We're a small robotics start-up, and three tunnel contractors have agreed to pilot our rolling software. What we lack is the machine. Please design a self-driving tandem vibratory road roller, 3 t class, for base layers and asphalt in tunnels. The first units have to be with those crews this season, then about 50 a year. Aim for €45,000 each in parts and labour.

It has to fit through our site gates: at most 1.5 m wide, 2.8 m long and 2.7 m high, and no more than 3.2 t ready to work. Each pass should cover at least 1 m, with at least 100 N/cm of static load under the drums. Along a straight wall, no more than 80 mm may stay unrolled. It travels at 5 km/h, vibrates at 3810 per minute and should give at least 30 kN a drum. It must turn on a 5.5 m centre-line radius, keep both drums on the ground when one drum's edge climbs 150 mm, and climb and hold on a 20 % ramp with vibration off. Five hours of ordinary work between refills of energy, please; there is no power at the face, but the ventilation copes with exhaust. Hot asphalt mustn't build up on the drums.

A 75 kg driver must still be able to take over, with a lap belt and roll-over protection to ISO 3471. In automatic, a site hand follows with a radio stop. We also need stops at the seat and within reach from the ground, and it must stop by itself if the computer hangs. Electrics are 12 V. It carries the kit our software already uses: a stereo camera (1/4-20 thread), a 56 mm square flat-scanning lidar that must see the tunnel walls all round, a 180 mm square computer, and two satellite antennas (5/8-11 threads) at least 1 m apart for work outside the portal.

The designer's answer:

**What the brief fixes**

I budget 2850 kg ready to work, including 270 kg of driver, water, fuel and oil. That puts about 14 kN on each drum. The hard cases are the 20 % ramp, steering while standing, a drum against a kerb, and vibration all day. At 50 a year and €45,000, I buy the hydraulics and cut the structure from plate.

**1. Drum width: line load against the wall strip**

The drums are 700 mm in diameter and 1200 mm wide. Static load is 13,980 N / 120 cm = 116 N/cm. A 1400 mm drum would drop to 100 N/cm, with nothing in hand, and the machine would pass 1.5 m in width.

Hanging the motors outside the drums would widen the unrolled strip. Each support therefore comes down just outside the shell, turns in below its upper rim and holds its motor mostly inside the drum's open end. Hose-plate bolts are the widest point, 67 mm beyond the drum.

**2. Bending the machine instead of turning the drums**

Turning each drum in its own fork needs a pivot above it, where oil tank, battery and seat must go, and two steering drives. I use two frames with one joint, ±20° in steering and ±8° in roll.

- Radius: (920 + 800 cos 20°) / sin 20° = 4.9 m.
- Roll: 1200 sin 8° = 167 mm across a drum.
- The frame corners are chamfered. Left square, the frames would come within about 2 mm at full lock.

A standing drum needs about 0.6 × 14 kN × 1.2 m / 4 = 2.5 kN m to scrub round. One 63/35 cylinder at 16 MPa pulls 34.5 kN on a 148 mm arm at the worst lock, 5.1 kN m. Pushing straight ahead it gives 8 kN m.

The roll pin carries that torque in bending, plus 2 kN m of weight at right angles to it: 8.2 kN m together. At 80 mm diameter, 32 × 8.2 kN m / (π × 80³) is about 163 MPa, and its 5 mm root fillet about doubles that, to about two thirds of the 500 MPa yield of 42CrMo4 bar, quenched and tempered, that is thick enough for its 170 mm flange. Its fatigue life has still to be worked out. It sits in bronze bushes.

**3. Turning a drum at 38 rpm**

5 km/h is 38 rpm. A small fast motor with a reducer would be longer, and only 205 mm lies between the drive plate and the drum's edge. A 400 cm³ radial piston motor drives directly and stands 19 mm past the edge.

Each motor gives 1450 N m, so two give 2 × 1450 / 0.35 = 8.3 kN. The ramp needs 5.5 kN plus about 1.4 kN of rolling resistance. The spring brakes hold 2 × 2500 / 0.35 = 14.3 kN.

**4. Shaking the drum, not the electronics**

Two half-moon weights on each shaft make 0.23 kg m. At 63.5 Hz that is 0.23 × 399² = 36.6 kN. Amplitude should be near 0.45 mm, still to be measured.

Each of the two spherical roller bearings takes 18 kN and tolerates the tilt of welded discs. The shaft runs in a closed tube with about 9 l of oil, turned 1:1 by an 8 cm³ gear motor. Six rubber buffers at the travel end and four at the other separate drum from frame. Both drums are one design, fitted opposite ways round.

**5. Energy where there is no socket**

Five hours at 15 kW is 75 kWh. At a budget figure of €250/kWh, a battery would take €19,000 of the €45,000, and there is nowhere to charge it. A 25.6 kW diesel wins.

Vibration takes 11 kW, travel on the flat about 2 kW and steering up to 4 kW, or roughly 22 kW with losses. With its pumps the engine is about 850 mm long. It lies across the front frame, partly sunk into the 444 mm between joint wall and drum guard; lengthwise it would have to sit above the drum.

**6. Asphalt on the drums**

Two spray bars with six nozzles each wet the drums, and four polyurethane blades can be swung onto them by hand; the lower two normally stand well off. The nozzles take 12 × 0.4 = 4.8 l/min. The 120 l tank lasts 25 minutes of steady spraying, so the switch has an interval setting.

**7. Who can stop it**

The seat stop, tail stop and radio receiver share one chain. Any contact, or the controller's watchdog, cuts the valve supply: the travel pump centres and the spring brakes close. In hand driving, an empty seat does the same to pump and brakes.

**8. Where the sensors look**

- The lidar stands above the roll bar, its top at 2449 mm, clear of the machine all round.
- The antennas stand on masts over the front supports, 1180 mm apart.
- The camera looks back from the right leg.
- The computer sits on the front of the seat base, beside the converter that feeds it.

The roll bar is 100 × 50 × 6 S355 tube, held by two M20 bolts a leg.

**Making it**

- Frames, supports and tanks: laser-cut S235 and S355, bent and welded. Many threads are tapped after welding, so distortion doesn't move them. Fuel and oil tanks are part of the frames.
- Drum shells: 12 mm S355, rolled and seam-welded. The discs touch them on three lands, which suits an imperfect circle.
- Joint wall and drum discs: laser-cut, then bored where a pin or housing fits.
- Shafts, pins and housings: turned, and most of them ground at their fits. Joint body: sawn bar, milled.
- Hood: thermoformed PC-ABS with draft for one upward pull. Glass fibre would need a hand lay-up for each unit.
- Water tank: rotomoulded HDPE. Dashboard: printed PA12, which needs no tool.
- Bought: engine, pumps, motors, valves, cylinder, bearings, buffers, seat and electronics, except the stop relay board.

**Putting it together**

1. Weld and paint the structures.
2. Build each drum with its exciter, buffers and motors.
3. Join the frames with the two kingpins, then pin the cylinder.
4. Lower the chassis over the rear drum and bring in the front one. Slide the supports on from the side over dowels and bolt them.
5. Fit silencer, valves, engine with pumps, radiator and battery. Hoses and leads cross the joint in hanging loops, through 320 × 125 mm windows with rubber edges.
6. Fit hood, spray bars, scrapers, water tank and seat base.
7. Fit floor plate, console, roll bar and sensors.

For service the hood tips 55°. Covers in the front belly reach the silencer and sump; hatches under the floor plate reach the cylinder and fuel fittings.

**Check against the brief**

- Width 1335 mm, length about 2.48 m, height 2449 mm: met.
- Mass up to 3.2 t: to be weighed; budget 2850 kg.
- Pass of 1 m: met, 1.2 m.
- Line load: 116 N/cm on average, about 107 without driver, water and fuel; each drum to be weighed like that, and ballasted if under 100.
- Wall strip: 67 mm driving straight plus the gap to the wall, so not shown. The steering must hold that gap within 13 mm, or all that stands out beyond the drum supports (hose plates, antennas, mirror, bolt heads) must come in, which allows 30 mm.
- 5 km/h: met by pump flow, 30 of 70 l/min. 3810 per minute: not shown, as 13 cm³ × 2600 rpm gives 33.8 l/min for the 30.5 needed and leakage may use up the rest. Both to be confirmed running, with a larger vibration pump if a drum is slow.
- 30 kN a drum: met by calculation, 36.6 kN.
- Radius: met, 4.9 m. Edge climb: met by the joint, 167 mm, but the lower scrapers would strike a 150 mm step.
- Ramp: holding is met by calculation, climbing is missed when a drum slips. The travel motors are in parallel, so a slipping drum can take the other's oil. A flow divider that works in both directions, with a bypass for the flat so that its error doesn't scuff hot asphalt, must go between pump and motors; its pressure loss has to be worked out, as it eats into the 8.3 kN of pull.
- Five hours: 30 l should last about six at 60 % load; to be tested.
- Asphalt pick-up: to be tested. Steady spray empties the tank in 25 minutes.
- 75 kg driver with lap belt: provided. ISO 3471: to be tested.
- Stops, including a hung computer: provided; reaction to be tested.
- 12 V: met. The computer needs 19 V. A portable power station with an adapter would put 230 V on an open, wet floor and want a socket for charging, so a fused converter makes the 19 V from the machine's battery. It works down to 6 V. The battery can give 640 A before it falls to 7.5 V and the starter takes 250 A, so the computer keeps running while the engine starts.
- Sensor mounts: met, with a 1/4-20 screw, 5/8-11 studs and hole patterns for lidar and computer. Antenna spacing: met, 1180 mm.
- First units this season, then 50 a year: not shown; suppliers' lead times and the open tests must be scheduled.
- €45,000: not costed; parts and labour must be priced before release. Diesel power, laser-cut plate, one drum design and few moulds serve it.

Weak spots: the lidar scans above people's heads and the camera looks only backwards, so the site hand with the radio stop is essential. Following behind, he or she can still miss someone in front: safety-rated person detectors at both ends must act on the stop chain, each from before the machine sets off its way until it stops, at a range worked out from the stopping distance measured down a 20 % ramp. They add to the cost. The lower scraper tips hang about 80 mm above the ground; these scrapers must be raised or made to fold away.

The model that follows doesn't yet have the detectors or the flow divider. Both hold up delivery to the crews, for they protect people around the machine.

design.py (build123d, millimetres) builds the pieces and their assembly, and ends with product, the parts list, where each made piece names the folder of its shop programs. Its other words: bodies: what moves as one, the first standing still; joins: how the copies of a body hold; joints: a tree, each at 0 in the pose drawn; after: joints that move first; holds_by: the pair that keeps a setting, or hand, or load; stops: copies that meet at the end of a range; loops: pins that close a linkage; rolls: how it runs on the floor; cables: drawn only; order: each copy with the way it comes from, and how far; show: about six seconds of the product at work; along: threaded on before the wire is fixed; carries: the load of its use; yearly: how many are made in a year; spec: the ratings, loads, sizes and flows of such a product; drives: what moves each axis; tools: tool points with their payload. Part 1 of 7:

FILE: design.py
"""Autonomous articulated tandem vibratory roller, 3 t class. x forward, y to the driver's left, z up."""
import functools
import math

from build123d import *


# Drums. "Out" is the distance from the machine's centre plane along the drum's axis.
DRUM_D, DRUM_W, SHELL_T = 700, 1200, 12
AXLE_X, AXLE_Z = 860, DRUM_D / 2
DISC_T, DISC_D, DISC_BORE = 20, DRUM_D - 2 * SHELL_T - 4, 170
DISC_LAND = (DRUM_D - 2 * SHELL_T - 0.4, 60)  # diameter and width of three lands: a shell that is out of round springs over them, and the welds close the 2 mm between
RING_LEAD_IN = (2.5, 30)  # depth and angle, for the housings' O-rings
TRAVEL_DISC_OUT, VIBRATION_DISC_OUT = 320, 360
OIL_TUBE_D, OIL_TUBE_WALL, OIL_PLUG_AT = 300, 8, (0, -133)  # 9 litres: filled until it runs over with the plug at four o'clock, drained at six
OIL_TUBE_L = TRAVEL_DISC_OUT + VIBRATION_DISC_OUT - 2 * DISC_T
EXCITER_MID = (VIBRATION_DISC_OUT - TRAVEL_DISC_OUT) / 2
HOUSING_D, HOUSING_FLANGE, HOUSING_DEEP, HOUSING_BORE, HOUSING_R = 240, 15, 90, 96, 103
EXCITER_BEARING, RACE_R = (50, 110, 40), 49  # 22310: its spherical rollers take the shaft's slope of under 6 minutes and the tilt of the welded discs
END_FLOAT = 5  # the shaft is located at its motor's end and slides this far either way in the other bearing
BEARING_IN = (TRAVEL_DISC_OUT + VIBRATION_DISC_OUT) / 2 - HOUSING_DEEP
WEIGHT_T, WEIGHT_R, WEIGHT_HUB, WEIGHT_BORE, SPACER_T = 50, 80, 40, 55, 2 * END_FLOAT  # 0.23 kg m a drum
WEIGHT_IN = BEARING_IN - SPACER_T - WEIGHT_T
SHAFT_D, NECK_SHAFT_D, STUB_D, STUB_L = 65, 40, 30, 29
WEIGHT_KEY, STUB_KEY = (16, 10, 40, 6), (8, 7, 25, 4)  # DIN 6885 A: width, height, length, depth in the shaft
SHAFT_END = BEARING_IN + EXCITER_BEARING[2]
COVER_T, PILOT_L = 10, 14
HOUSING_RING, PILOT_RING, ADAPTER_RING = (165, 3, -12), (91, 3, -8), (121, 2.5, -3.7)  # O-rings: bore, cord, place on the spigot; squeezed 17 to 20 %
DRUM_BEARING, HUB_SEAL = (80, 125, 60), (90, 110, 12)
HUB_OUT = VIBRATION_DISC_OUT + HOUSING_FLANGE
HUB_FLANGE, HUB_SHOULDER, HUB_L, HUB_BORE = 15, 37, 105, 62
HUB_CIRCLIP, SHAFT_CIRCLIP, WEIGHT_CIRCLIP = (76.5, 91, 2.5), (47, 57, 2), (52, 62, 2)  # DIN 471, 80 x 2.5, 50 x 2 and 55 x 2: groove, outside, thickness
CARRIER_OUT, CARRIER_L, CARRIER_D, CARRIER_FLANGE, CARRIER_R = 398, 82, 160, (210, 12), 93
CARRIER_T = 15
ADAPTER_OUT, ADAPTER_T, ADAPTER_SPIGOT, ADAPTER_R = CARRIER_OUT + CARRIER_L, 22, 8, 71
SAE_A_PILOT, SAE_A_BOLTS, SAE_B_PILOT, SAE_B_BOLTS = 82.55, 106.4, 101.6, 146  # SAE J744
VIBRATION_MOTOR_OUT, MOTOR_SHAFT_D, MOTOR_SHAFT_L = ADAPTER_OUT + ADAPTER_T, 19, 40
COUPLING_D, COUPLING_HUB_L, JAW_L, COUPLING_SPAN = 55, 30, 18, 100  # size 24 with spacer
JAW_END = VIBRATION_MOTOR_OUT - MOTOR_SHAFT_L - 1
JAW_START = JAW_END - COUPLING_SPAN
COUPLING_START, COUPLING_END = JAW_START - COUPLING_HUB_L, JAW_END + COUPLING_HUB_L
STUB_START = COUPLING_START - EXCITER_MID
BUFFER, ENGINE_MOUNT_H = (125, 60, 16, 45), 50  # diameter, height, thread, stud; 230 N/mm in shear: 10 % strain under the weight, 21 % on the brake
DRIVE_PLATE_D, DRIVE_PLATE_T, DRIVE_BUFFER_R, WHEEL_PILOT, WHEEL_BOLT_R = 610, 15, 240, 92, 70
DRIVE_PLATE_OUT = TRAVEL_DISC_OUT + BUFFER[1]
MOTOR_PILOT, MOTOR_BOLT_R = 190, 120

# Drum supports. Heights are above the drum's axis.
FRAME_Y, SIDE_T, SIDE_BEND = 550, 10, 12
PAD_T, PAD_W, PAD_LOW, PAD_HIGH, PAD_TAP = 80, 364, 378, 520, 34
SUPPORT_T, SUPPORT_W, SUPPORT_TOP, SUPPORT_SHELF, SUPPORT_BEND = 20, 368, 631, 185, 32
SUPPORT_OUT = FRAME_Y + PAD_T + SUPPORT_T
LOWER_OUT, LOWER_T, LOWER_TOP = 500, 20, 225
SLOT_W, SLOT_TOP = 124, 484
FORK_TOP = 100  # 20 over the motor's adapter, 15 with the buffers loaded
DOWEL_D, DOWEL_L, DOWEL_OUT = 12, 30, 12
CLOCKING_D = DOWEL_D + 0.5  # one dowel of a pair locates; the other only clocks, in a hole that takes up the error of their distance
LUG_X, LUG_T = 150, 12
HOSE_PLATE, HOSE_PLATE_UP = (178, 92, 12), 284
CARRIER_PLATE_OUT = LOWER_OUT - BUFFER[1] - CARRIER_T

# Articulation joint
PIVOT_X, PIVOT_Z = -60, 385
BODY_W, BODY_Y, BODY_H, THRUST_T = 100, 130, 138, 3  # THRUST_T: the bushes' flanges
ARM_T, ARM_R, ARM_GAP, ARM_SPOT = 40, 48, BODY_H + 2 * THRUST_T + 4, 1  # the welded fork clears the flanges by 2; the kingpins' shoulders set the end play from its spot faces
YOKE_W, YOKE_H, YOKE_T, YOKE_WEB = 220, 240, 20, (22, 12)
KINGPIN_D, KINGPIN_SHANK, KINGPIN_CAP, KINGPIN_R, KINGPIN_BUSH = 45, 56, (96, 10), 38, (45, 50, 25, 60)  # bushes: bore, outside, length, flange
# The oscillation pin carries 2 kN m of weight and all the steering torque: 85 MPa at 3.8 kN m, 165 MPa with a drum against a kerb
SWING_D, SWING_BUSH, SWING_FLANGE, SWING_R, SWING_FILLET = 80, (80, 85, 40, 100), (170, 20), 66, 5
BUSH_PRESS, BUSH_PLAY, PIN_PLAY = 0.05, 0.09, 0.05  # pressing takes 0.045 off the bushes' bores and leaves 0.095 over the pins
UNDERCUT_R, KINGPIN_UNDERCUT_R, UNDERCUT_FLAT = 2.5, 1, 1.5  # the grinding wheel's run-out
RETAINER, RETAINER_R = (104, 15), 24
STEER, SWING = 20, 8  # degrees each way
LEVER, EYE_W, EYE_D, CLEVIS_T, PIN_D, PIN_HEAD, PIN_SCREW_R = 160, 30, 60, 20, 25, (62, 6), 22
CLEVIS_GAP = EYE_W + 2
CYLINDER_BORE, CYLINDER_ROD, CYLINDER_STROKE, CYLINDER_CLOSED = 63, 35, 110, 300  # the ends of its stroke are the steering stops
CYLINDER_X = PIVOT_X - CYLINDER_CLOSED - CYLINDER_STROKE / 2
ROLL_STOP_Y, ROLL_STOP_TOP, ROLL_STOP_T = (80, 122), 96, 40  # they bear 7.5 kN m, a drum lifted at one edge
LEVER_WEB = (70, 55)
CHEEK_Y, CHEEK_T, CHEEK_TOP = (-50, 60), 12, 440  # beside the cylinder; they take its 50 kN to the joint wall
LOCK_HOLE, LOCK_D, LOCK_GRIP, LOCK_EAR_T = (-22, -100), 25, 88, 4

# Frames
WALL_T, GUARD_T, GUARD_BEND, GUARD_X, GUARD_TOP = 20, 8, 10, 465, 758
REAR_WALL_X, REAR_LOW, FLOOR_Z, FLOOR_T, TAIL_X, TAIL_TOP = -200, 280, 911, 8, -1140, 1060
FRONT_WALL_X, FRONT_LOW, FRONT_WAIST, FRONT_TOP, NOSE_X = PIVOT_X + BODY_W / 2 + THRUST_T, 275, 785, 916, 1165
BELLY_T, DECK_Z, DECK_T = 15, 620, 12
REAR_PLAN = [(-1300, -FRAME_Y), (-252, -FRAME_Y), (REAR_WALL_X, -330)]
FRONT_PLAN = [(FRONT_WALL_X, -300), (52, -FRAME_Y), (1300, -FRAME_Y)]
INNER_Y = FRAME_Y - SIDE_T
ARCH = [(395, 110, 120), (282, 255, 300), (130, 358, 300), (0, 388, 200)]  # from the drum's axis, toward the joint
STEP_X, STEP_Y, STEP_LOW, STEP_HIGH, STEP_T = -398, 455, 525, 680, 4
FUEL_TANK, FUEL_TOP = (-445, -245, -380, 85), 680  # 30 litres and 4 of air
FILLER, FILL_HOSE_D, FUEL_INLET = (-500, 480), 44, (-410, 645)  # the neck stands in the floor, 270 above the tank
FUEL_SENDER, FUEL_DRAIN = (-345, -300), (-345, -150)
FUEL_VENT, VENT_HOSE_D, VENT_DIP, BLEED_D = (-400, -135), 18, 48, 1.5  # lets the air out to the neck until 30 litres cover its tube; the bleed hole opens the room above for expansion
WATER_DRAIN, DRAIN_HOLE, COCK_D = (-346, 610), 74, 20
OIL_TANK, OIL_TOP, OIL_FILTER = (720, 1030, -400, 110), 1070, (800, -20)  # 40 litres and 6.5 of air
OIL_BOSSES, BOSS, PLUG_THREAD = [(960, GUARD_TOP + 15), (960, 1024)], (28, 14), (16, 1.5)  # drain valve, and sight glass at 40 litres
FILTER_FLANGE_T = 10
TANK_T, NECK_D, NECK_L = 3, 60, 40
NECK_VENT, NECK_LOW, SPOUT_LOW = -23, -34, -78  # from the floor's top
TAIL_PIPE = (455, 535)
FLOOR_PLATE_T, PLATE_INSET, KICK_LIP = 5, 8, (30, 80)
HATCHES = [(-525, -270, -400, -140), (-525, -270, 125, 360)]  # under the floor plate: fuel fittings and hoses; steering cylinder
BELLY_HATCH, BELLY_HATCHES, BELLY_COVER_T = (165, 320), [(362, -350), (222, 25)], 5  # silencer; sump and oscillation pin
HOSE_WINDOW, REAR_WINDOW_Z, FRONT_WINDOW_Z, EDGE_GUARD_T = (320, 125, 30), 738, 690, 3
FEED_HOLE, PANEL_HOLE, FLOOR_HOLE, TAIL_HOLE = 20, 36, 56, 70  # for grommets

# Scrapers: pivots from the drum's axis, and how far each blade is swung toward the drum
UPPER_PIVOTS, UPPER_SWING = ((340, 305), (310, 328)), (3, -4)
LOWER_PIVOT, LOWER_SWING = (405, -125), 42
BRACKET_T, UPPER_HOLES, LOWER_HOLES, SPRAY_AT = 8, [(-70, 110), (-70, 150)], [(30, 85), (25, 160)], (-40, 28)
HOLDER_T, HOLDER_DROP, BLADE_T, BLADE_TOP, BLADE_TIP, BLADE_BOLT_Z, CLAMP_T = 5, 62, 10, 78, 190, -98, 3
HOLDER_LIP = 28  # with the blade on the drum, all steel stays 10 off it, for the drum moves on its buffers
BLADE_BOLTS = [-540, -270, 0, 270, 540]
SPRAY_D, SPRAY_WALL, SPRAY_PLUG, SPRAY_TILT, JETS = 20, 2, 20, 25, range(-500, 501, 200)

# Engine bay
ENGINE_X, CRANK_Z, FAN_UP, FLYWHEEL_Y, PUMP_L = 290, 780, 250, 250, 150
ENGINE_FEET = [(-170, -150), (-170, 130), (170, -270), (170, 215)]
FAN_Y, FAN_R, COWL_R, COWL_END = -318, 172, 190, -312  # the cowl's ring covers two thirds of the blades' depth, with room for the engine to sway on its mounts
COWL_GAP = 10  # to the finger guard, which sways with the engine
BELL_DEEP, COUPLING_BOLT_R, COUPLING_FLANGE = 55, 39, (96, 10)
PACK_X, PACK_Y, PACK_Z, COOLER_X = (150, 590), (-457, -385), (830, 1321), 440  # radiator and oil cooler side by side, behind the right grille
DUCT_T = 20  # foam seals their face to the hood and the frame, so the fan draws outside air only
SILENCER_X, SILENCER_Y = 400, -395
EXHAUST, DOWNPIPE_D, DOWNPIPE_LOW = (450, -28), 64, DECK_Z - 30  # lagged; 25 from alternator and starter
VALVE_AT, BATTERY_AT, BATTERY = (130, 410), (895, 290), (278, 175, 190)  # EN 50342 L3
VALVE_BLOCK, PORT_L = (150, 120, 135), 12
# Hose ports: place along the block's face, height over the deck, hose; each has room for its nut and a spanner
SIDE_PORTS = [(-57, 32, 18), (-7, 32, 24), (49, 32, 24), (-57, 72, 18), (-21, 72, 16), (13, 72, 14), (47, 72, 14), *[(u, 112, 14) for u in range(-57, 34, 30)]]
FRONT_PORTS = [(-42, 30, 24), (0, 30, 24), (42, 30, 16), (-21, 68, 22), (21, 68, 18)]
LEDGE_PORTS = [(-57, 70, 16), (-19, 70, 14), (19, 70, 18), (57, 70, 16)]
PUMP_AT, FUSE_AT, STRAP_T, POST_D, POST_WALL = (200, 930), (1085, 280), 4, 14, 2.5
STRAP_W, BATTERY_PAD, BATTERY_SQUEEZE = 40, (150, 20), 7  # firm cellular EPDM, squeezed 20 to 35 % by a battery 187 to 190 high
POST_L = 188
STRAP_RISE = BATTERY[2] + BATTERY_PAD[1] - BATTERY_SQUEEZE - POST_L

# Hood
HOOD_R, HOOD_T, HOOD_GAP, EDGE_BEND = 45, 4.15, 3, 60  # the wall is 9.5 mm sheet, thinned in forming
HOOD_BACK, HOOD_Y, HOOD_CREASE, HOOD_LEAN, HOOD_DRAFT, HOOD_TAPER_X = 18, 540, 975, 10, 2.6, 945
HOOD_TOP = [(-40, 1412), (812, 1357, 300), (NOSE_X - 6, 1092, 110), (NOSE_X + 10, 740)]
HOOD_EDGE = [(-60, FRONT_WAIST), (150, FRONT_WAIST), (494, FRONT_TOP), (1300, FRONT_TOP)]
GRILLE = [(172, 8), (562, 16), (550, 352), (156, 392)]  # x, and up the leaning side from the crease
GRILLE_T, LOUVRE_X, LOUVRE_PITCH, LOUVRE_W, LOUVRE_LOW, LOUVRE_HIGH, LOUVRE_SLANT = 2, 199, 59, 37, 42, 318, -9
GRILLE_SCREWS = [(184, 20), (368, 24), (549, 29), (544, 185), (539, 341), (350, 359), (169, 377), (175, 200)]
GRILLE_FRAME_T, GRILLE_PLAY_D, NUT_PLATE_T = 6, 9, 8  # the wide holes let the hood grow with heat
HANDLE_X, HANDLE_Z, HANDLE_SPAN, HANDLE_FOOT = 208, 932, 150, 10
HINGE_X, HINGE_Z, HINGE_Y, HOOD_OPEN = NOSE_X + 8, FRONT_TOP + 2, 260, 55
STRUT_FOOT, STRUT_HEAD, STRUT_Y = (505, 830), (890, 1020), 505
STRUT_PAD, STRUT_PAD_AT, STRUT_PLATE_T, STRUT_POST_T = (110, 120), (870, 170), 3, 20  # where its bracket is bolted through the left flank
HOOD_PLUG_X, HOOD_PLUG_HOLE, STRIKER_T = 480, 16, 4
BULKHEAD_T, BULKHEAD_W, BULKHEAD_TOP, LATCH_UP = 4, 590, 1335, 22

# Driver's station
BASE_T, BASE_FRONT, BASE_Y, BASE_TOP = 5, -635, 515, 1228
WATER_TANK, WATER_WALL, WATER_NECK, TANK_STOP_GAP = (-1115, -662, 488, 1205), 5, (-1035, 400), 4
SEAT_X, SEAT_BAR_T, LEVER_AT, CONTROLLER_AT = -900, 12, (-738, -400), (-725, 375, 1308)
RAIL_D, RAIL_WALL, RAIL_BEND, RAIL_Y, FOOT_T = 25, 2.5, 50, 580, 6
RAIL_PATH = [(-932, 1170), (-932, 1500), (-598, 1500), (-598, 1392), (-712, 1168)]
CONSOLE_AT, CONSOLE_TILT, CONSOLE_Y, CONSOLE_T = (-300, 0, 1560), 23.5, 170, 3
CONSOLE_PATH = [(-92, -52), (-80, -220), (90, -220), (125, -52)]  # forward along the dashboard, and up from it
PANEL_T, DASH, DASH_WALL = 8, (282, 390, 44), 4
COLUMN, COLUMN_X, COLUMN_LEAN, COLUMN_BASE_T = (120, 160, 4), -288, 10.5, 8
GUARD_RAIL_WALL, GUARD_RAIL_Y, GUARD_RAIL_FOOT, GUARD_RAIL_L, GUARD_RAIL_LEAN = 4, 215, (-212, 1262), 478, 14.3  # 200 MPa with 1 kN at its top
WHEEL_D, WHEEL_UP = 325, 103
BOARD, BOARD_AT, STANDOFF_H = (110, 64), (22, -125), 8

# Roll bar and sensors
ROPS_X, ROPS_TUBE, ROPS_FOOT, ROPS_KNEE, ROPS_LEAN = -1095, (100, 50, 6, 12), 826, 1596, 8.5
ROPS_Y, HOOP_H, HOOP_R, ROPS_BOLTS = FRAME_Y + ROPS_TUBE[1] / 2, 766, 175, (856, 1014)
SLEEVE_D, SLEEVE_WALL, SLEEVE_L = 40, 8, ROPS_TUBE[1] + 17
SLEEVE_HOLE, DOUBLER_T = SLEEVE_D + 0.25, 20
CROSS_PLATE, CROSS_LOW = (150, 5), 488
LIDAR_Z, LIDAR_X, LIDAR_BRACKET_T = 2398, -975, 3
CAMERA_AT, CAMERA_BRACKET_T = (-1250, -545, 1350), 4
MAST_X, MAST_Y, MAST_D, MAST_WALL, MAST_TOP, MAST_FOOT_T = 128, 590, 32, 3, 1800, 8
LEAD_IN, NIPPLE_THREAD = 0.8, (10, 1, 8)  # grease nipples M10 x 1: diameter, pitch, depth
ANTENNA_THREAD = (15.875, 25.4 / 11, 16)  # 5/8-11 UNC
PITCH = {2.5: 0.45, 3: 0.5, 4: 0.7, 5: 0.8, 6: 1, 8: 1.25, 10: 1.5, 12: 1.75, 16: 2, 20: 2.5}
WELD_NUT, NUT_HOLE = {6: (11, 5), 8: (14, 6.5)}, {6: 8, 8: 10.5}  # DIN 929: across flats and height; the hole for its pilot
CLEAR = {2.5: 2.9, 3: 3.4, 4: 4.5, 5: 5.5, 6: 6.6, 8: 9, 10: 11, 12: 13.5, 16: 17.5, 20: 22}


def sin(a):
    return math.sin(math.radians(a))


def cos(a):
    return math.cos(math.radians(a))


def tan(a):
    return math.tan(math.radians(a))


def ring(r, count, start=0):
    return [(r * cos(start + 360 * k / count), r * sin(start + 360 * k / count)) for k in range(count)]


def grid(a, b, u=0, v=0):
    return [(u + i * a, v + j * b) for i in (-1, 1) for j in (-1, 1)]


def both(points):
    """The points and their mirror images across the second axis, in order round an outline."""
    return [*points, *[(-p[0], *p[1:]) for p in reversed(points)]]


def shifted(points, u, v):
    return [(p[0] + u, p[1] + v, *p[2:]) for p in points]


# Hole patterns
HOUSING_BOLTS, DRIVE_BUFFERS, WHEEL_BOLTS = ring(HOUSING_R, 8, 22.5), ring(DRIVE_BUFFER_R, 6, 30), ring(WHEEL_BOLT_R, 6)
CARRIER_BOLTS, ADAPTER_SCREWS, SAE_A = ring(CARRIER_R, 6), ring(ADAPTER_R, 6, 30), ring(SAE_A_BOLTS / 2, 2)
CARRIER_BUFFERS = both([(196, -20), (110, 158)])
MOTOR_BOLTS = both([(MOTOR_BOLT_R * cos(a), MOTOR_BOLT_R * sin(a)) for a in range(-12, 77, 22)])
SUPPORT_BOLTS = both([(128, 480), (162, 398), (90, 398)])
SUPPORT_DOWELS, HOSE_PLATE_BOLTS = both([(158, 445)]), grid(77, 34)
KINGPIN_SCREWS, SWING_BOLTS, RETAINER_BOLTS = ring(KINGPIN_R, 4), ring(SWING_R, 8, 22.5), ring(RETAINER_R, 3, 90)
YOKE_BOLTS, YOKE_DOWELS = [(y, z) for y in (-90, 90) for z in (-90, 0, 90)], [(-90, 45), (90, -45)]
MAST_BOLTS = [(-32, 0), (32, 0)]
BASE_BOLTS, BASE_REAR_BOLTS = [(-610, y) for y in (-270, 0, 440)], [(y, 1020) for y in (-350, 350)]
COLUMN_BOLTS, PLATE_SCREWS = grid(45, 104, COLUMN_X, 0), [(-336, -427), (-336, 427), (-570, 100)]
BELLY_BOLTS = grid(60, BELLY_HATCH[1] / 2 + 12)
SEAT_BOLTS, LEVER_SCREWS = grid(130, 205), grid(48, 48)
RAIL_FEET = [RAIL_PATH[0], RAIL_PATH[-1]]
FOOT_BOLTS = [(-31, 0), (31, 0)]
STEERING_UNIT_BOLTS, DASH_SCREWS = grid(46, 46), grid(115, 180)
BOARD_HOLES = grid(BOARD[0] / 2 - 5, BOARD[1] / 2 - 5)
LAMP_HOLES = grid(24, 34, 0, 478)
LIDAR_SCREWS, LIDAR_BOLTS = grid(21.5, 21.5), [(-25, HOOP_H), (25, HOOP_H)]
CAMERA_BOLTS = [(-ROPS_Y, CAMERA_AT[2] - dz) for dz in (26, 52)]
COMPUTER_AT, COMPUTER_SCREWS = (-235, 1115), grid(84, 84)
RECEIVER_AT, RECEIVER_SCREWS = (-420, 1062), grid(74, 80)
CONVERTER_AT = (0, 1115)
CONTROLLER_BOLTS, CONTROLLER_FEET = [(-20, -78), (-20, 78)], grid(95, 45)
BASE_SCREWS = shifted(LEVER_SCREWS, *LEVER_AT) + shifted(CONTROLLER_FEET, CONTROLLER_AT[0] - 40, CONTROLLER_AT[1])
RAIL_BOLTS = [q for x, z in RAIL_FEET for q in shifted(FOOT_BOLTS, x, z)]
RADIATOR_BOLTS = grid(210, 75, ENGINE_X + 8, -401)
SILENCER_BOLTS = [(SILENCER_X, SILENCER_Y + y) for y in (-85, 85)]
VALVE_BOLTS, FILTER_BOLTS, FLYWHEEL_BOLTS = grid(50, 93, 0, 7), ring(56, 2, 90), ring(COUPLING_BOLT_R, 4, 45)
BATTERY_BOLTS = [(0, s * (BATTERY[1] / 2 + 25)) for s in (-1, 1)]
PUMP_SCREWS, FUSE_SCREWS = grid(30, 42), [(0, -62), (0, 62)]
BULKHEAD_BOLTS = [(y, 755) for y in (-240, 240)] + [(y, 705) for y in (-240, 240)]
LATCH_SCREWS, HINGE_SCREWS = [(-2, -32), (-2, 32)], [(-28, 30), (28, 30)]
STRUT_SCREWS, STRIKER_SCREWS = grid(42, 35), [(-28, -8), (28, -8)]
LOCK_STOWED = (130, 760, 27)  # along the chamfer from its inner end, height, and out from it
COVER_PIVOT, COVER_BOLT = (100, -75), (70, -185)
KNOB_AT, HORN_AT, SWITCHES = (48, -88), (5, -135), [(-105, y) for y in (-75, -25, 25, 75)]  # switches: vibration, spray, parking brake, hand or automatic
KEY_AT, EARTH_AT, KEY_HOLE = (-9, 77), (0, 281), 22.5  # on the column's right side
SEAT_STOP_AT, TAIL_STOP_AT, STOP_SCREWS = (-925, 455), (380, 960), grid(20, 27)  # one for the driver, one reached from the ground
RADIO_AT, RADIO_SCREWS, RADIO_ANTENNA_AT = (-814, -410), [(0, -38), (0, 38)], (-769, 990)
SOUNDER_AT, SOUNDER_SCREWS, RELAY_AT = (-200, 930), [(-56, 0), (56, 0)], (50, 925)  # on the tail plate
STEP_TREAD_T = 5


def level(z=0):
    return Plane.XY.offset(z)


def side(y=0):
    """Sketch x and z; the normal points to the right of the machine."""
    return Plane.XZ.offset(-y)


def across(x=0):
    """Sketch y and z; the normal points forward."""
    return Plane.YZ.offset(x)


def outline(points, plane=Plane.XY):
    """A face through (u, v) or (u, v, corner radius)."""
    if sum(a[0] * b[1] - b[0] * a[1] for a, b in zip(points, [*points[1:], points[0]])) < 0:
        points = points[::-1]
    corners, edges = [], []
    for i, p in enumerate(points):
        here = Vector(*p[:2])
        if len(p) < 3 or not p[2]:
            corners.append([here])
            continue
        a, b = ((Vector(*q[:2]) - here).normalized() for q in (points[i - 1], points[(i + 1) % len(points)]))
        half = a.get_angle(b) / 2
        corners.append([here + a * (p[2] / tan(half)), here + (a + b).normalized() * (p[2] / sin(half) - p[2]), here + b * (p[2] / tan(half))])
    for corner, following in zip(corners, [*corners[1:], corners[0]]):
        if len(corner) == 3:
            edges.append(Edge.make_three_point_arc(*corner))
        if (corner[-1] - following[0]).length > 1e-6:
            edges.append(Edge.make_line(corner[-1], following[0]))
    return plane * Face(Wire(edges))


def rectangle(u0, u1, v0, v1, r=0, plane=Plane.XY):
    return outline([(u0, v0, r), (u1, v0, r), (u1, v1, r), (u0, v1, r)], plane)


def disc(d, plane=Plane.XY, u=0, v=0):
    return plane * (Pos(u, v) * Face(Wire.make_circle(d / 2)))


def strip(path, t, r):
    """The section of a bent sheet, which lies to the left of path; r is the inner radius."""
    near, far = [], []
    for i, p in enumerate(path):
        a = (Vector(*path[max(i, 1)]) - Vector(*path[max(i, 1) - 1])).normalized()
        b = (Vector(*path[i + 1]) - Vector(*p)).normalized() if i < len(path) - 1 else a
        off, turn = Vector(-a.Y - b.Y, a.X + b.X) * (t / (1 + a.dot(b))), a.cross(b).Z
        radii = (0, 0) if abs(turn) < 1e-9 else (r + t, r) if turn > 0 else (r, r + t)
        near.append((*p, radii[0]))
        far.append((p[0] + off.X, p[1] + off.Y, radii[1]))
    return near + far[::-1]


def block(x0, x1, y0, y1, z0, z1, r=0):
    box = Solid.make_box(x1 - x0, y1 - y0, z1 - z0, Plane((x0, y0, z0)))
    return box.fillet(r, box.edges()) if r else box


def rod(a, b, d, r=0):
    way = Vector(b) - Vector(a)
    bar = Solid.make_cylinder(d / 2, way.length, Plane(a, z_dir=way))
    return bar.fillet(r, bar.edges().filter_by(GeomType.CIRCLE)) if r else bar


def holes(plane, spots, d, depth):
    """Holes from the plane along its normal, or against it for a negative depth."""
    add([rod(plane.from_local_coords((u, v, 0)), plane.from_local_coords((u, v, depth)), d) for u, v in spots], mode=Mode.SUBTRACT)


def blind_threads(plane, spots, d, depth):
    """Tapped holes against the plane's normal, drilled three pitches deeper."""
    core, deep = (d - PITCH[d]) / 2, depth + 3 * PITCH[d]
    cut = Solid.revolve(outline([(0, 0), (d / 2, 0), (d / 2, -depth), (core, -depth), (core, -deep), (0, -deep - core / tan(59))], Plane.XZ), 360, Axis.Z)
    add([plane * (Pos(u, v) * cut) for u, v in spots], mode=Mode.SUBTRACT)


def blind_holes(plane, spots, d, depth):
    """Drilled holes against the plane's normal."""
    cut = Solid.revolve(outline([(0, 0), (d / 2, 0), (d / 2, -depth), (0, -depth - d / 2 / tan(59))], Plane.XZ), 360, Axis.Z)
    add([plane * (Pos(u, v) * cut) for u, v in spots], mode=Mode.SUBTRACT)


def lead_in(plane, d, depth=LEAD_IN, angle=45):
    """A chamfer on the mouth of the bore that goes in against the plane's normal."""
    add(Solid.make_cone(d / 2, d / 2 + depth * tan(angle), depth, plane.offset(-depth)), mode=Mode.SUBTRACT)


def steps(rows, c=0.0):
    """A stepped contour (r, z) from rows of (diameter, from, to); c chamfers each corner that stands out, and is negative for a bore."""
    points = []
    for i, (d, a, b) in enumerate(rows):
        low = c and (i == 0 or (d - rows[i - 1][0]) * c > 0)
        high = c and (i == len(rows) - 1 or (d - rows[i + 1][0]) * c > 0)
        points += [(d / 2 - c, a), (d / 2, a + abs(c))] if low else [(d / 2, a)]
        points += [(d / 2, b - abs(c)), (d / 2 - c, b)] if high else [(d / 2, b)]
    return points


def section(outer, inner=None):
    """Half the section of a turned piece, for revolve."""
    inner = inner or [(0, outer[0][1]), (0, outer[-1][1])]
    return outline([*outer, *inner[::-1]], Plane.XZ)


def bent_path(points, r):
    """A centre line through the corners, with bends of radius r."""
    points, edges = [Vector(*p) for p in points], []
    last = points[0]
    for before, here, after in zip(points, points[1:], points[2:]):
        a, b = (before - here).normalized(), (after - here).normalized()
        half = a.get_angle(b) / 2
        start, end = here + a * (r / tan(half)), here + b * (r / tan(half))
        edges += [Edge.make_line(last, start), Edge.make_three_point_arc(start, here + (a + b).normalized() * (r / sin(half) - r), end)]
        last = end
    return Wire([*edges, Edge.make_line(last, points[-1])])


def tube_along(points, r, d, wall=0):
    path = bent_path(points, r)
    start = Plane(path @ 0, z_dir=path % 0)
    return Solid.sweep(Face(Wire.make_circle(d / 2, start), [Wire.make_circle(d / 2 - wall, start)] if wall else []), path)


def box_section(w, h, wall, r, plane=Plane.XY):
    return Face(rectangle(-w / 2, w / 2, -h / 2, h / 2, r, plane).outer_wire(), [rectangle(wall - w / 2, w / 2 - wall, wall - h / 2, h / 2 - wall, r - wall, plane).outer_wire()])


# Frames of reference
def drum_end(x, s):
    return Location(Plane((x, 0, AXLE_Z), x_dir=(-s, 0, 0), z_dir=(0, s, 0)))


TRAVEL = [drum_end(-AXLE_X, -1), drum_end(AXLE_X, 1)]
VIBRATION = [drum_end(-AXLE_X, 1), drum_end(AXLE_X, -1)]
ENDS = [TRAVEL[0], VIBRATION[0], VIBRATION[1], TRAVEL[1]]  # rear right, rear left, front right, front left
JOINT = Pos(PIVOT_X, 0, PIVOT_Z)
CONSOLE = Pos(*CONSOLE_AT) * Rot(0, -CONSOLE_TILT, 0)
HOOP = Pos(ROPS_X, 0, ROPS_KNEE) * Rot(0, ROPS_LEAN, 0)
ENGINE = Pos(ENGINE_X, 0, CRANK_Z)
HOOD_FLANK = Plane((0, -HOOD_Y, HOOD_CREASE), x_dir=(1, 0, 0), z_dir=(0, -cos(HOOD_LEAN), sin(HOOD_LEAN)))
HOOD_SKIRT = Plane((0, -HOOD_Y, HOOD_CREASE), x_dir=(1, 0, 0), z_dir=(0, -cos(HOOD_DRAFT), sin(HOOD_DRAFT)))
FRONT_CHAMFER = Plane((*FRONT_PLAN[0], 0), x_dir=Vector(*FRONT_PLAN[1]) - Vector(*FRONT_PLAN[0]), z_dir=(Vector(*FRONT_PLAN[1]) - Vector(*FRONT_PLAN[0])).cross(Vector(0, 0, 1)))
REAR_INSIDE, FRONT_INSIDE = strip(REAR_PLAN, SIDE_T, SIDE_BEND)[:2:-1], strip(FRONT_PLAN, SIDE_T, SIDE_BEND)[:2:-1]
REAR_WALL_Y, FRONT_WALL_Y = -REAR_INSIDE[2][1], -FRONT_INSIDE[0][1]


# Drum and exciter
def make_drum_shell():  # rolled round again after its seam is welded and ground flush; too large for the lathe
    with BuildPart() as p:
        Cylinder(DRUM_D / 2, DRUM_W)
        Cylinder(DRUM_D / 2 - SHELL_T, DRUM_W, mode=Mode.SUBTRACT)
    return p.part


def drum_disc():
    with BuildPart() as p:
        with BuildSketch():
            Circle(DISC_D / 2)
            with PolarLocations(DISC_D / 2, 3, 30):
                Trapezoid(DISC_LAND[1] + 32, 16, 45, rotation=-90)
            Circle(DISC_LAND[0] / 2, mode=Mode.INTERSECT)
        extrude(amount=-DISC_T)
        holes(level(), [(0, 0)], DISC_BORE, -DISC_T)
        lead_in(level(), DISC_BORE, *RING_LEAD_IN)
        holes(level(), HOUSING_BOLTS, 12, -DISC_T)
        holes(level(), [(300, 0)], 20, -DISC_T)  # vents the drum's hollow
    return p.part


def make_vibration_disc():
    with BuildPart() as p:
        add(drum_disc())
        holes(level(), [OIL_PLUG_AT], 16, -DISC_T)  # M16 x 1.5
    return p.part


def make_travel_disc():
    with BuildPart() as p:
        add(drum_disc())
        holes(level(), DRIVE_BUFFERS, BUFFER[2], -DISC_T)
    return p.part


def make_oil_tube():
    with BuildPart() as p:
        Cylinder(OIL_TUBE_D / 2, OIL_TUBE_L)
        Cylinder(OIL_TUBE_D / 2 - OIL_TUBE_WALL, OIL_TUBE_L, mode=Mode.SUBTRACT)
    return p.part


def ring_groove(size):
    """An O-ring's groove: diameter, from, to."""
    bore, cord, z = size
    return bore, z - 0.66 * cord, z + 0.66 * cord


def groove(d, a, b):
    revolve(rectangle(d / 2, d / 2 + 5, a, b, plane=Plane.XZ), Axis.Z, mode=Mode.SUBTRACT)


SEAT_END, SEAT_D = EXCITER_BEARING[2] - HOUSING_DEEP, EXCITER_BEARING[1] - 0.04  # P6, ground
HOUSING = (steps([(150, -HOUSING_DEEP, -DISC_T), (DISC_BORE - 0.12, -DISC_T, 0), (HOUSING_D, 0, HOUSING_FLANGE)], 1),
           steps([(SEAT_D, -HOUSING_DEEP, SEAT_END), (HOUSING_BORE, SEAT_END, HOUSING_FLANGE)], -1))


def make_exciter_housing():
    with BuildPart() as p:
        revolve(section(*HOUSING), Axis.Z)
        groove(*ring_groove(HOUSING_RING))
        holes(level(), HOUSING_BOLTS, CLEAR[12], HOUSING_FLANGE)
    return p.part


END_COVER = (steps([(HOUSING_BORE - 0.08, -PILOT_L, 0), (HOUSING_D, 0, COVER_T)], 1), None)


def make_end_cover():
    with BuildPart() as p:
        revolve(section(*END_COVER), Axis.Z)
        groove(*ring_groove(PILOT_RING))
        holes(level(), HOUSING_BOLTS, CLEAR[12], COVER_T)
    return p.part


# The load turns with the shaft, so the outer rings are the tight ones and the journals are g6
JOURNAL_D, WEIGHT_SEAT_D, JOURNAL_IN, JOURNAL_OUT = EXCITER_BEARING[0] - 0.02, WEIGHT_BORE + 0.05, BEARING_IN - SPACER_T - 0.5, SHAFT_END + 7
FLOAT_IN = BEARING_IN - END_FLOAT
SHAFT = (steps([(JOURNAL_D, -JOURNAL_OUT, -FLOAT_IN), (WEIGHT_SEAT_D, -FLOAT_IN, -WEIGHT_IN), (SHAFT_D, -WEIGHT_IN, WEIGHT_IN), (WEIGHT_SEAT_D, WEIGHT_IN, JOURNAL_IN),
                (JOURNAL_D, JOURNAL_IN, JOURNAL_OUT), (NECK_SHAFT_D, JOURNAL_OUT, STUB_START), (STUB_D + 0.03, STUB_START, STUB_START + STUB_L)], LEAD_IN), None)
SHAFT_GROOVE = (SHAFT_CIRCLIP[0], SHAFT_END, SHAFT_END + SHAFT_CIRCLIP[2] + 0.15)
WEIGHT_GROOVE = (WEIGHT_CIRCLIP[0], -WEIGHT_IN - WEIGHT_T - WEIGHT_CIRCLIP[2] - 0.15, -WEIGHT_IN - WEIGHT_T)  # at the floating end no bearing backs the weight
KEYSEATS = [(-WEIGHT_IN - WEIGHT_T / 2, WEIGHT_BORE, WEIGHT_KEY), (WEIGHT_IN + WEIGHT_T / 2, WEIGHT_BORE, WEIGHT_KEY), (STUB_START + STUB_L / 2, STUB_D, STUB_KEY)]
CENTRE_HOLE = 8


def make_exciter_shaft():
    with BuildPart() as p:
        revolve(section(*SHAFT), Axis.Z)
        groove(*SHAFT_GROOVE)
        groove(*WEIGHT_GROOVE)
        for z, d, (w, _, length, deep) in KEYSEATS:
            extrude(rectangle(-w / 2, w / 2, z - length / 2, z + length / 2, w / 2, side(deep - d / 2)), deep + 1, mode=Mode.SUBTRACT)
        for z, way in ((-JOURNAL_OUT, 1), (STUB_START + STUB_L, -1)):
            add(Solid.make_cone(CENTRE_HOLE / 2, 0, CENTRE_HOLE / 2 / tan(30), Plane((0, 0, z), z_dir=(0, 0, way))), mode=Mode.SUBTRACT)
    return p.part


WEIGHT_KEYWAY = WEIGHT_BORE / 2 + 4.3


def weight_blank():
    with BuildPart() as p:
        with BuildSketch():
            Circle(WEIGHT_R)
            Rectangle(2 * WEIGHT_R, WEIGHT_R, align=(Align.CENTER, Align.MIN), mode=Mode.SUBTRACT)
            Circle(WEIGHT_HUB)
            fillet(vertices().filter_by(lambda v: abs(v.Y) < 0.01), 8)
        extrude(amount=WEIGHT_T)
        holes(level(), [(0, 0)], WEIGHT_BORE, WEIGHT_T)
    return p.part


def make_eccentric_weight():
    with BuildPart() as p:
        add(weight_blank())
        extrude(rectangle(-WEIGHT_KEY[0] / 2, WEIGHT_KEY[0] / 2, -WEIGHT_KEYWAY, 0), WEIGHT_T, mode=Mode.SUBTRACT)
    return p.part


SPACER = (steps([(SHAFT_D, 0, SPACER_T)], 0.5), steps([(EXCITER_BEARING[0] + 0.2, 0, SPACER_T)], -0.5))


def make_bearing_spacer():
    with BuildPart() as p:
        revolve(section(*SPACER), Axis.Z)
    return p.part


HUB = (steps([(HOUSING_BORE - 0.08, -PILOT_L, 0), (HOUSING_D, 0, HUB_FLANGE), (HUB_SEAL[0], HUB_FLANGE, HUB_SHOULDER), (DRUM_BEARING[0] + 0.03, HUB_SHOULDER, HUB_L)], 1),
       steps([(HUB_BORE, -PILOT_L, HUB_L)], -1))
HUB_GROOVE = (HUB_CIRCLIP[0], HUB_SHOULDER + DRUM_BEARING[2], HUB_SHOULDER + DRUM_BEARING[2] + HUB_CIRCLIP[2] + 0.15)


def make_drum_hub():
    with BuildPart() as p:
        revolve(section(*HUB), Axis.Z)
        groove(*HUB_GROOVE)
        groove(*ring_groove(PILOT_RING))
        holes(level(), HOUSING_BOLTS, CLEAR[12], HUB_FLANGE)
    return p.part


FLANGE_AT, BEARING_AT = CARRIER_PLATE_OUT + CARRIER_T - CARRIER_OUT, HUB_OUT + HUB_SHOULDER - CARRIER_OUT
CARRIER = (steps([(CARRIER_D, 0, FLANGE_AT), (CARRIER_FLANGE[0], FLANGE_AT, FLANGE_AT + CARRIER_FLANGE[1]), (CARRIER_D, FLANGE_AT + CARRIER_FLANGE[1], CARRIER_L)], 1),
           steps([(HUB_SEAL[1], 0, BEARING_AT), (DRUM_BEARING[1], BEARING_AT, CARRIER_L)], -1))
CARRIER_TAP = 17


def make_carrier_housing():
    with BuildPart() as p:
        revolve(section(*CARRIER), Axis.Z)
        holes(level(FLANGE_AT), CARRIER_BOLTS, CLEAR[10], CARRIER_FLANGE[1])
        blind_threads(level(CARRIER_L), ADAPTER_SCREWS, 8, CARRIER_TAP)
    return p.part


def make_carrier_plate():
    with BuildPart() as p:
        extrude(outline(both([(160, 222, 62), (272, 10, 62), (250, -80, 55), (70, -120, 60)])), CARRIER_T)
        holes(level(), [(0, 0)], CARRIER_D + 0.6, CARRIER_T)
        holes(level(), CARRIER_BOLTS, 10, CARRIER_T)
        holes(level(), CARRIER_BUFFERS, CLEAR[16], CARRIER_T)
    return p.part


ADAPTER = (steps([(DRUM_BEARING[1] - 0.08, 0.2 - ADAPTER_SPIGOT, 0), (CARRIER_D, 0, ADAPTER_T)], 1), steps([(100, 0.2 - ADAPTER_SPIGOT, 2), (SAE_A_PILOT, 2, ADAPTER_T)], -0.5))


def make_motor_adapter():
    with BuildPart() as p:
        revolve(section(*ADAPTER), Axis.Z)
        groove(*ring_groove(ADAPTER_RING))
        holes(level(), ADAPTER_SCREWS, CLEAR[8], ADAPTER_T)
        holes(level(ADAPTER_T), SAE_A, 10, -ADAPTER_T - ADAPTER_SPIGOT)
    return p.part


def make_drive_plate():
    with BuildPart() as p:
        extrude(disc(DRIVE_PLATE_D), DRIVE_PLATE_T)
        holes(level(), [(0, 0)], WHEEL_PILOT + 0.5, DRIVE_PLATE_T)
        holes(level(), WHEEL_BOLTS, CLEAR[12], DRIVE_PLATE_T)
        holes(level(), DRIVE_BUFFERS, CLEAR[16], DRIVE_PLATE_T)
    return p.part


# Drum supports: origin on the drum's axis, y up, z outward
SUPPORT_BACK = Plane((0, 0, SUPPORT_OUT - SUPPORT_T), x_dir=(-1, 0, 0), z_dir=(0, 0, -1))


def make_drum_support():
    half, face = SUPPORT_W / 2, level(SUPPORT_OUT)
    with BuildPart() as p:
        extrude(outline(strip([(SUPPORT_TOP, SUPPORT_OUT), (SUPPORT_SHELF, SUPPORT_OUT), (SUPPORT_SHELF, LOWER_OUT + LOWER_T)], SUPPORT_T, SUPPORT_BEND), across()), half, both=True)
        extrude(outline(both([(half, 0), (half, 522, 40), (118, SUPPORT_TOP, 40)]), face), -200, mode=Mode.INTERSECT)
        extrude(rectangle(-SLOT_W / 2, SLOT_W / 2, 0, SLOT_TOP, 12, face), -200, mode=Mode.SUBTRACT)
        extrude(outline(both([(92, 528, 14), (62, 590, 16), (24, 590, 30), (10, 596, 20)]), face), -SUPPORT_T, mode=Mode.SUBTRACT)  # lifting slot
        holes(face, SUPPORT_BOLTS, CLEAR[16], -SUPPORT_T)
        blind_holes(SUPPORT_BACK, SUPPORT_DOWELS[:1], DOWEL_D, DOWEL_OUT + 2)
        blind_holes(SUPPORT_BACK, SUPPORT_DOWELS[1:], CLOCKING_D, DOWEL_OUT + 2)
        holes(face, shifted(HOSE_PLATE_BOLTS, 0, HOSE_PLATE_UP), 8, -SUPPORT_T)
    return p.part


def make_travel_plate():
    half = SUPPORT_W / 2
    with BuildPart() as p:
        extrude(outline(both([(half, -half, half), (half, LOWER_TOP, 10)])), LOWER_T)
        holes(level(), [(0, 0)], MOTOR_PILOT + 0.6, LOWER_T)
        holes(level(), MOTOR_BOLTS, CLEAR[12], LOWER_T)
    return p.part


def make_fork_plate():
    half = SUPPORT_W / 2
    with BuildPart() as p:
        extrude(outline(both([(112, FORK_TOP, 35), (112, -106, 15), (210, -106, 25), (278, -36, 30), (278, 86, 45), (half, 86, 15), (half, LOWER_TOP, 10)])), LOWER_T)
        holes(level(), CARRIER_BUFFERS, CLEAR[16], LOWER_T)
    return p.part


def make_tie_down_lug():
    with BuildPart() as p:
        extrude(outline([(0, 0), (76, 0), (76, -62, 20), (42, -104, 20), (0, -104)]), LUG_T / 2, both=True)
        extrude(rectangle(20, 54, -76, -22, 17), LUG_T, both=True, mode=Mode.SUBTRACT)
    return p.part


def make_hose_plate():
    w, h, t = HOSE_PLATE
    with BuildPart() as p:
        extrude(rectangle(-w / 2, w / 2, -h / 2, h / 2, 5), t)
        holes(level(), HOSE_PLATE_BOLTS, CLEAR[8], t)
    return p.part


def make_rear_pad():
    half, notch = PAD_W / 2, SLOT_W / 2
    with BuildPart() as p:
        extrude(outline(both([(notch, SLOT_TOP + 4, 12), (notch, PAD_LOW), (half, PAD_LOW), (half, PAD_HIGH, 14)])), PAD_T)
        blind_threads(level(PAD_T), SUPPORT_BOLTS, 16, PAD_TAP)
        blind_holes(level(PAD_T), SUPPORT_DOWELS, DOWEL_D, DOWEL_L - DOWEL_OUT)
    return p.part


PAD_ROOF = Plane((0, PAD_HIGH, MAST_Y - FRAME_Y), x_dir=(1, 0, 0), z_dir=(0, 1, 0))
MAST_TAPS, MAST_TAP = [(s * MAST_X + u, 0) for s in (-1, 1) for u, _ in MAST_BOLTS], 16


def make_front_pad():
    with BuildPart() as p:
        add(make_rear_pad())
        blind_threads(PAD_ROOF, MAST_TAPS, 8, MAST_TAP)
    return p.part


# Articulation joint: origin where the steering and oscillation axes cross
YOKE_X = REAR_WALL_X - PIVOT_X + YOKE_T


def make_yoke_base():
    with BuildPart() as p:
        extrude(rectangle(-YOKE_W / 2, YOKE_W / 2, -YOKE_H / 2, YOKE_H / 2, 8), YOKE_T)
        holes(level(), YOKE_BOLTS, CLEAR[16], YOKE_T)
        holes(level(), YOKE_DOWELS[:1], DOWEL_D, YOKE_T)
        holes(level(), YOKE_DOWELS[1:], CLOCKING_D, YOKE_T)
    return p.part


SPOT_D = KINGPIN_CAP[0] + 4
ARM_TOOLING = [(-100, 0), (-60, 40)]  # the upper arm is too wide for the vise and is screwed down by these holes

def arm_blank(flank):
    with BuildPart() as p:
        extrude(outline([(YOKE_X, 68), (YOKE_X, -68), *flank, (ARM_R, -ARM_R, ARM_R - 1), (ARM_R, ARM_R, ARM_R - 1), (-30, ARM_R, 60)]), ARM_T)
        holes(level(), KINGPIN_SCREWS, 10, ARM_T)
    return p.part


def lower_arm_blank():
    return arm_blank([(-30, -ARM_R, 60)])


def upper_arm_blank():
    with BuildPart() as p:
        add(arm_blank([(-46, -68, 10), (-46, -124, 22), (1, -124, 22), (-8, -ARM_R, 6)]))  # the ear takes the lock pin
        holes(level(), [LOCK_HOLE], LOCK_D, ARM_T)
        holes(level(), ARM_TOOLING, CLEAR[6], ARM_T)
    return p.part


def yoke_arm(blank):
    with BuildPart() as p:
        add(blank)
        holes(level(), [(0, 0)], KINGPIN_SHANK, ARM_T)
        holes(level(ARM_T), [(0, 0)], SPOT_D, -ARM_SPOT)
        lead_in(level(ARM_T - ARM_SPOT), KINGPIN_SHANK)
    return p.part


def make_lower_yoke_arm():
    return yoke_arm(lower_arm_blank())


def make_upper_yoke_arm():
    return yoke_arm(upper_arm_blank())


def make_yoke_web():
    with BuildPart() as p:
        extrude(rectangle(0, YOKE_WEB[0], -ARM_GAP / 2, ARM_GAP / 2), YOKE_WEB[1] / 2, both=True)
    return p.part


KINGPIN_DEEP, BODY_NIPPLE = KINGPIN_BUSH[2] - THRUST_T + 1, side(-BODY_Y / 2)


def grease_way(plane, depth):
    """From a nipple's thread, against the plane's normal."""
    d, pitch, deep = NIPPLE_THREAD
    holes(plane, [(0, 0)], d - pitch, -depth)
    holes(plane, [(0, 0)], d, -deep)


def make_joint_body():
    with BuildPart() as p:
        Box(BODY_W, BODY_Y, BODY_H)
        holes(across(-BODY_W / 2), [(0, 0)], SWING_BUSH[1], BODY_W)
        for s in (-1, 1):
            holes(level(s * BODY_H / 2), [(0, 0)], KINGPIN_BUSH[1], -s * KINGPIN_DEEP)
            lead_in(Plane((0, 0, s * BODY_H / 2), z_dir=(0, 0, s)), KINGPIN_BUSH[1])
            lead_in(Plane((s * BODY_W / 2, 0, 0), z_dir=(s, 0, 0)), SWING_BUSH[1])
        grease_way(BODY_NIPPLE, BODY_Y / 2)  # between the oscillation bushes
    return p.part


def clevis_lug(edge):
    """A lug with the pin's hole at its origin."""
    with BuildPart() as p:
        extrude(outline(edge), CLEVIS_T / 2, both=True)
        holes(level(-CLEVIS_T / 2), [(0, 0)], PIN_D, CLEVIS_T)
        holes(level(-CLEVIS_T / 2), [(PIN_SCREW_R, 0)], 8, CLEVIS_T)
    return p.part


def make_steering_lever():
    foot, r = BODY_Y / 2 - LEVER, PIN_HEAD[0] / 2 + 2
    return clevis_lug([(foot, 40), (foot, -40), (r, -r, r - 3), (r, r, r - 3)])


def make_lever_web():
    with BuildPart() as p:
        Box(*LEVER_WEB, CLEVIS_GAP)
    return p.part


def make_cylinder_lug():
    foot = GUARD_T - GUARD_X - CYLINDER_X
    return clevis_lug([(foot, CHEEK_Y[1]), (foot, CHEEK_Y[0]), (33, CHEEK_Y[0]), (33, CHEEK_Y[1])])


def make_cylinder_cheek():
    with BuildPart() as p:
        extrude(rectangle(GUARD_T - GUARD_X, REAR_WALL_X - WALL_T, REAR_LOW + BELLY_T, CHEEK_TOP, plane=side()), CHEEK_T / 2, both=True)
    return p.part


def undercut(d, z=0, r=UNDERCUT_R):
    low = z - 2 * r - UNDERCUT_FLAT
    revolve(outline([(d / 2 - r, z, r), (d / 2 + r, z), (d / 2 + r, low), (d / 2 - r, low, r)], Plane.XZ), Axis.Z, mode=Mode.SUBTRACT)


KINGPIN_SEAT = ARM_GAP / 2 + ARM_T - ARM_SPOT
KINGPIN_SHOULDER = BODY_H / 2 + THRUST_T + 0.15 - KINGPIN_SEAT
KINGPIN_TIP = KINGPIN_SHOULDER - KINGPIN_BUSH[2]
KINGPIN = (steps([(KINGPIN_D - PIN_PLAY, KINGPIN_TIP, KINGPIN_SHOULDER), (KINGPIN_SHANK - 0.05, KINGPIN_SHOULDER, 0), (KINGPIN_CAP[0], 0, KINGPIN_CAP[1])], LEAD_IN), None)


def make_kingpin():
    with BuildPart() as p:
        revolve(section(*KINGPIN), Axis.Z)
        undercut(KINGPIN_D, KINGPIN_SHOULDER, KINGPIN_UNDERCUT_R)
        holes(level(), KINGPIN_SCREWS, CLEAR[10], KINGPIN_CAP[1])
        grease_way(level(KINGPIN_CAP[1]), KINGPIN_CAP[1] - KINGPIN_TIP)
    return p.part


SWING_L = BODY_W + 2 * THRUST_T + 0.4
SWING_PIN = (steps([(SWING_D - PIN_PLAY, -WALL_T - SWING_L, 0), (SWING_FLANGE[0], 0, SWING_FLANGE[1])], 1), None)
RETAINER_TAP = 25


def make_oscillation_pin():
    with BuildPart() as p:
        revolve(section(*SWING_PIN), Axis.Z)
        fillet(p.edges().filter_by(Plane.XY).filter_by(GeomType.CIRCLE).filter_by(lambda e: abs(e.arc_center.Z) < 0.01).sort_by(SortBy.RADIUS)[0], SWING_FILLET)
        holes(level(), SWING_BOLTS, CLEAR[16], SWING_FLANGE[1])
        blind_threads(Plane((0, 0, -WALL_T - SWING_L), x_dir=(-1, 0, 0), z_dir=(0, 0, -1)), RETAINER_BOLTS, 12, RETAINER_TAP)
    return p.part


def make_retainer():
    with BuildPart() as p:
        extrude(disc(RETAINER[0]), RETAINER[1])
        holes(level(), RETAINER_BOLTS, CLEAR[12], RETAINER[1])
    return p.part


CYLINDER_PIN = (steps([(PIN_D - 0.04, -2 * CLEVIS_T - CLEVIS_GAP, 0), (PIN_HEAD[0], 0, PIN_HEAD[1])], 1), None)


def make_cylinder_pin():
    with BuildPart() as p:
        revolve(section(*CYLINDER_PIN), Axis.Z)
        undercut(PIN_D)
        holes(level(), [(PIN_SCREW_R, 0)], CLEAR[8], PIN_HEAD[1])
    return p.part


def make_roll_stop():
    face = [(y, (CLEVIS_GAP / 2 + CLEVIS_T + y * sin(SWING)) / cos(SWING)) for y in ROLL_STOP_Y]  # lies flat on the steering lever at the end of the swing
    with BuildPart() as p:
        extrude(outline([*face, *[(y, ROLL_STOP_TOP, 4) for y in ROLL_STOP_Y[::-1]]]), ROLL_STOP_T / 2, both=True)
    return p.part


def make_lock_lug():
    """The lock pin drops through the yoke's ear into this lug and holds the frames straight."""
    x, y = LOCK_HOLE
    with BuildPart() as p:
        extrude(outline([(-BODY_W / 2, -BODY_Y / 2), (x - 26, y - 26, 24), (x + 26, y - 26, 24), (30, -BODY_Y / 2)]), ARM_T)
        holes(level(), [LOCK_HOLE], LOCK_D, ARM_T)
    return p.part


def make_lock_pin_holder():
    back = LOCK_STOWED[2]
    with BuildPart() as p:
        extrude(outline(strip([(-20, -LOCK_GRIP), (back, -LOCK_GRIP), (back, 0), (-20, 0)], LOCK_EAR_T, LOCK_EAR_T), across()), 20, both=True)
        extrude(outline([(-20, back), (-20, -20, 19), (20, -20, 19), (20, back)]), -LOCK_GRIP, mode=Mode.INTERSECT)
        holes(level(), [(0, 0)], LOCK_D, -LOCK_GRIP)
    return p.part


def make_tank_stop():
    with BuildPart() as p:
        extrude(outline([(-50, 0), (50, 0), (50, 60, 10), (-50, 60, 10)], across()), 8)
    return p.part


# Frames: their plates are drawn from the frame's datum, the floor under the middle of the wheelbase
def arch(s):
    """The edge of a side plate over its drum; s is -1 at the rear and 1 at the front."""
    return [(s * (AXLE_X - u), AXLE_Z + v, r) for u, v, r in ARCH]


def scraper_bolts(k):
    s, (u, v) = 2 * k - 1, UPPER_PIVOTS[k]
    return ([(s * (AXLE_X + u + a), AXLE_Z + v + b) for a, b in UPPER_HOLES]
            + [(s * (AXLE_X - LOWER_PIVOT[0] - a), AXLE_Z + LOWER_PIVOT[1] + b) for a, b in LOWER_HOLES])
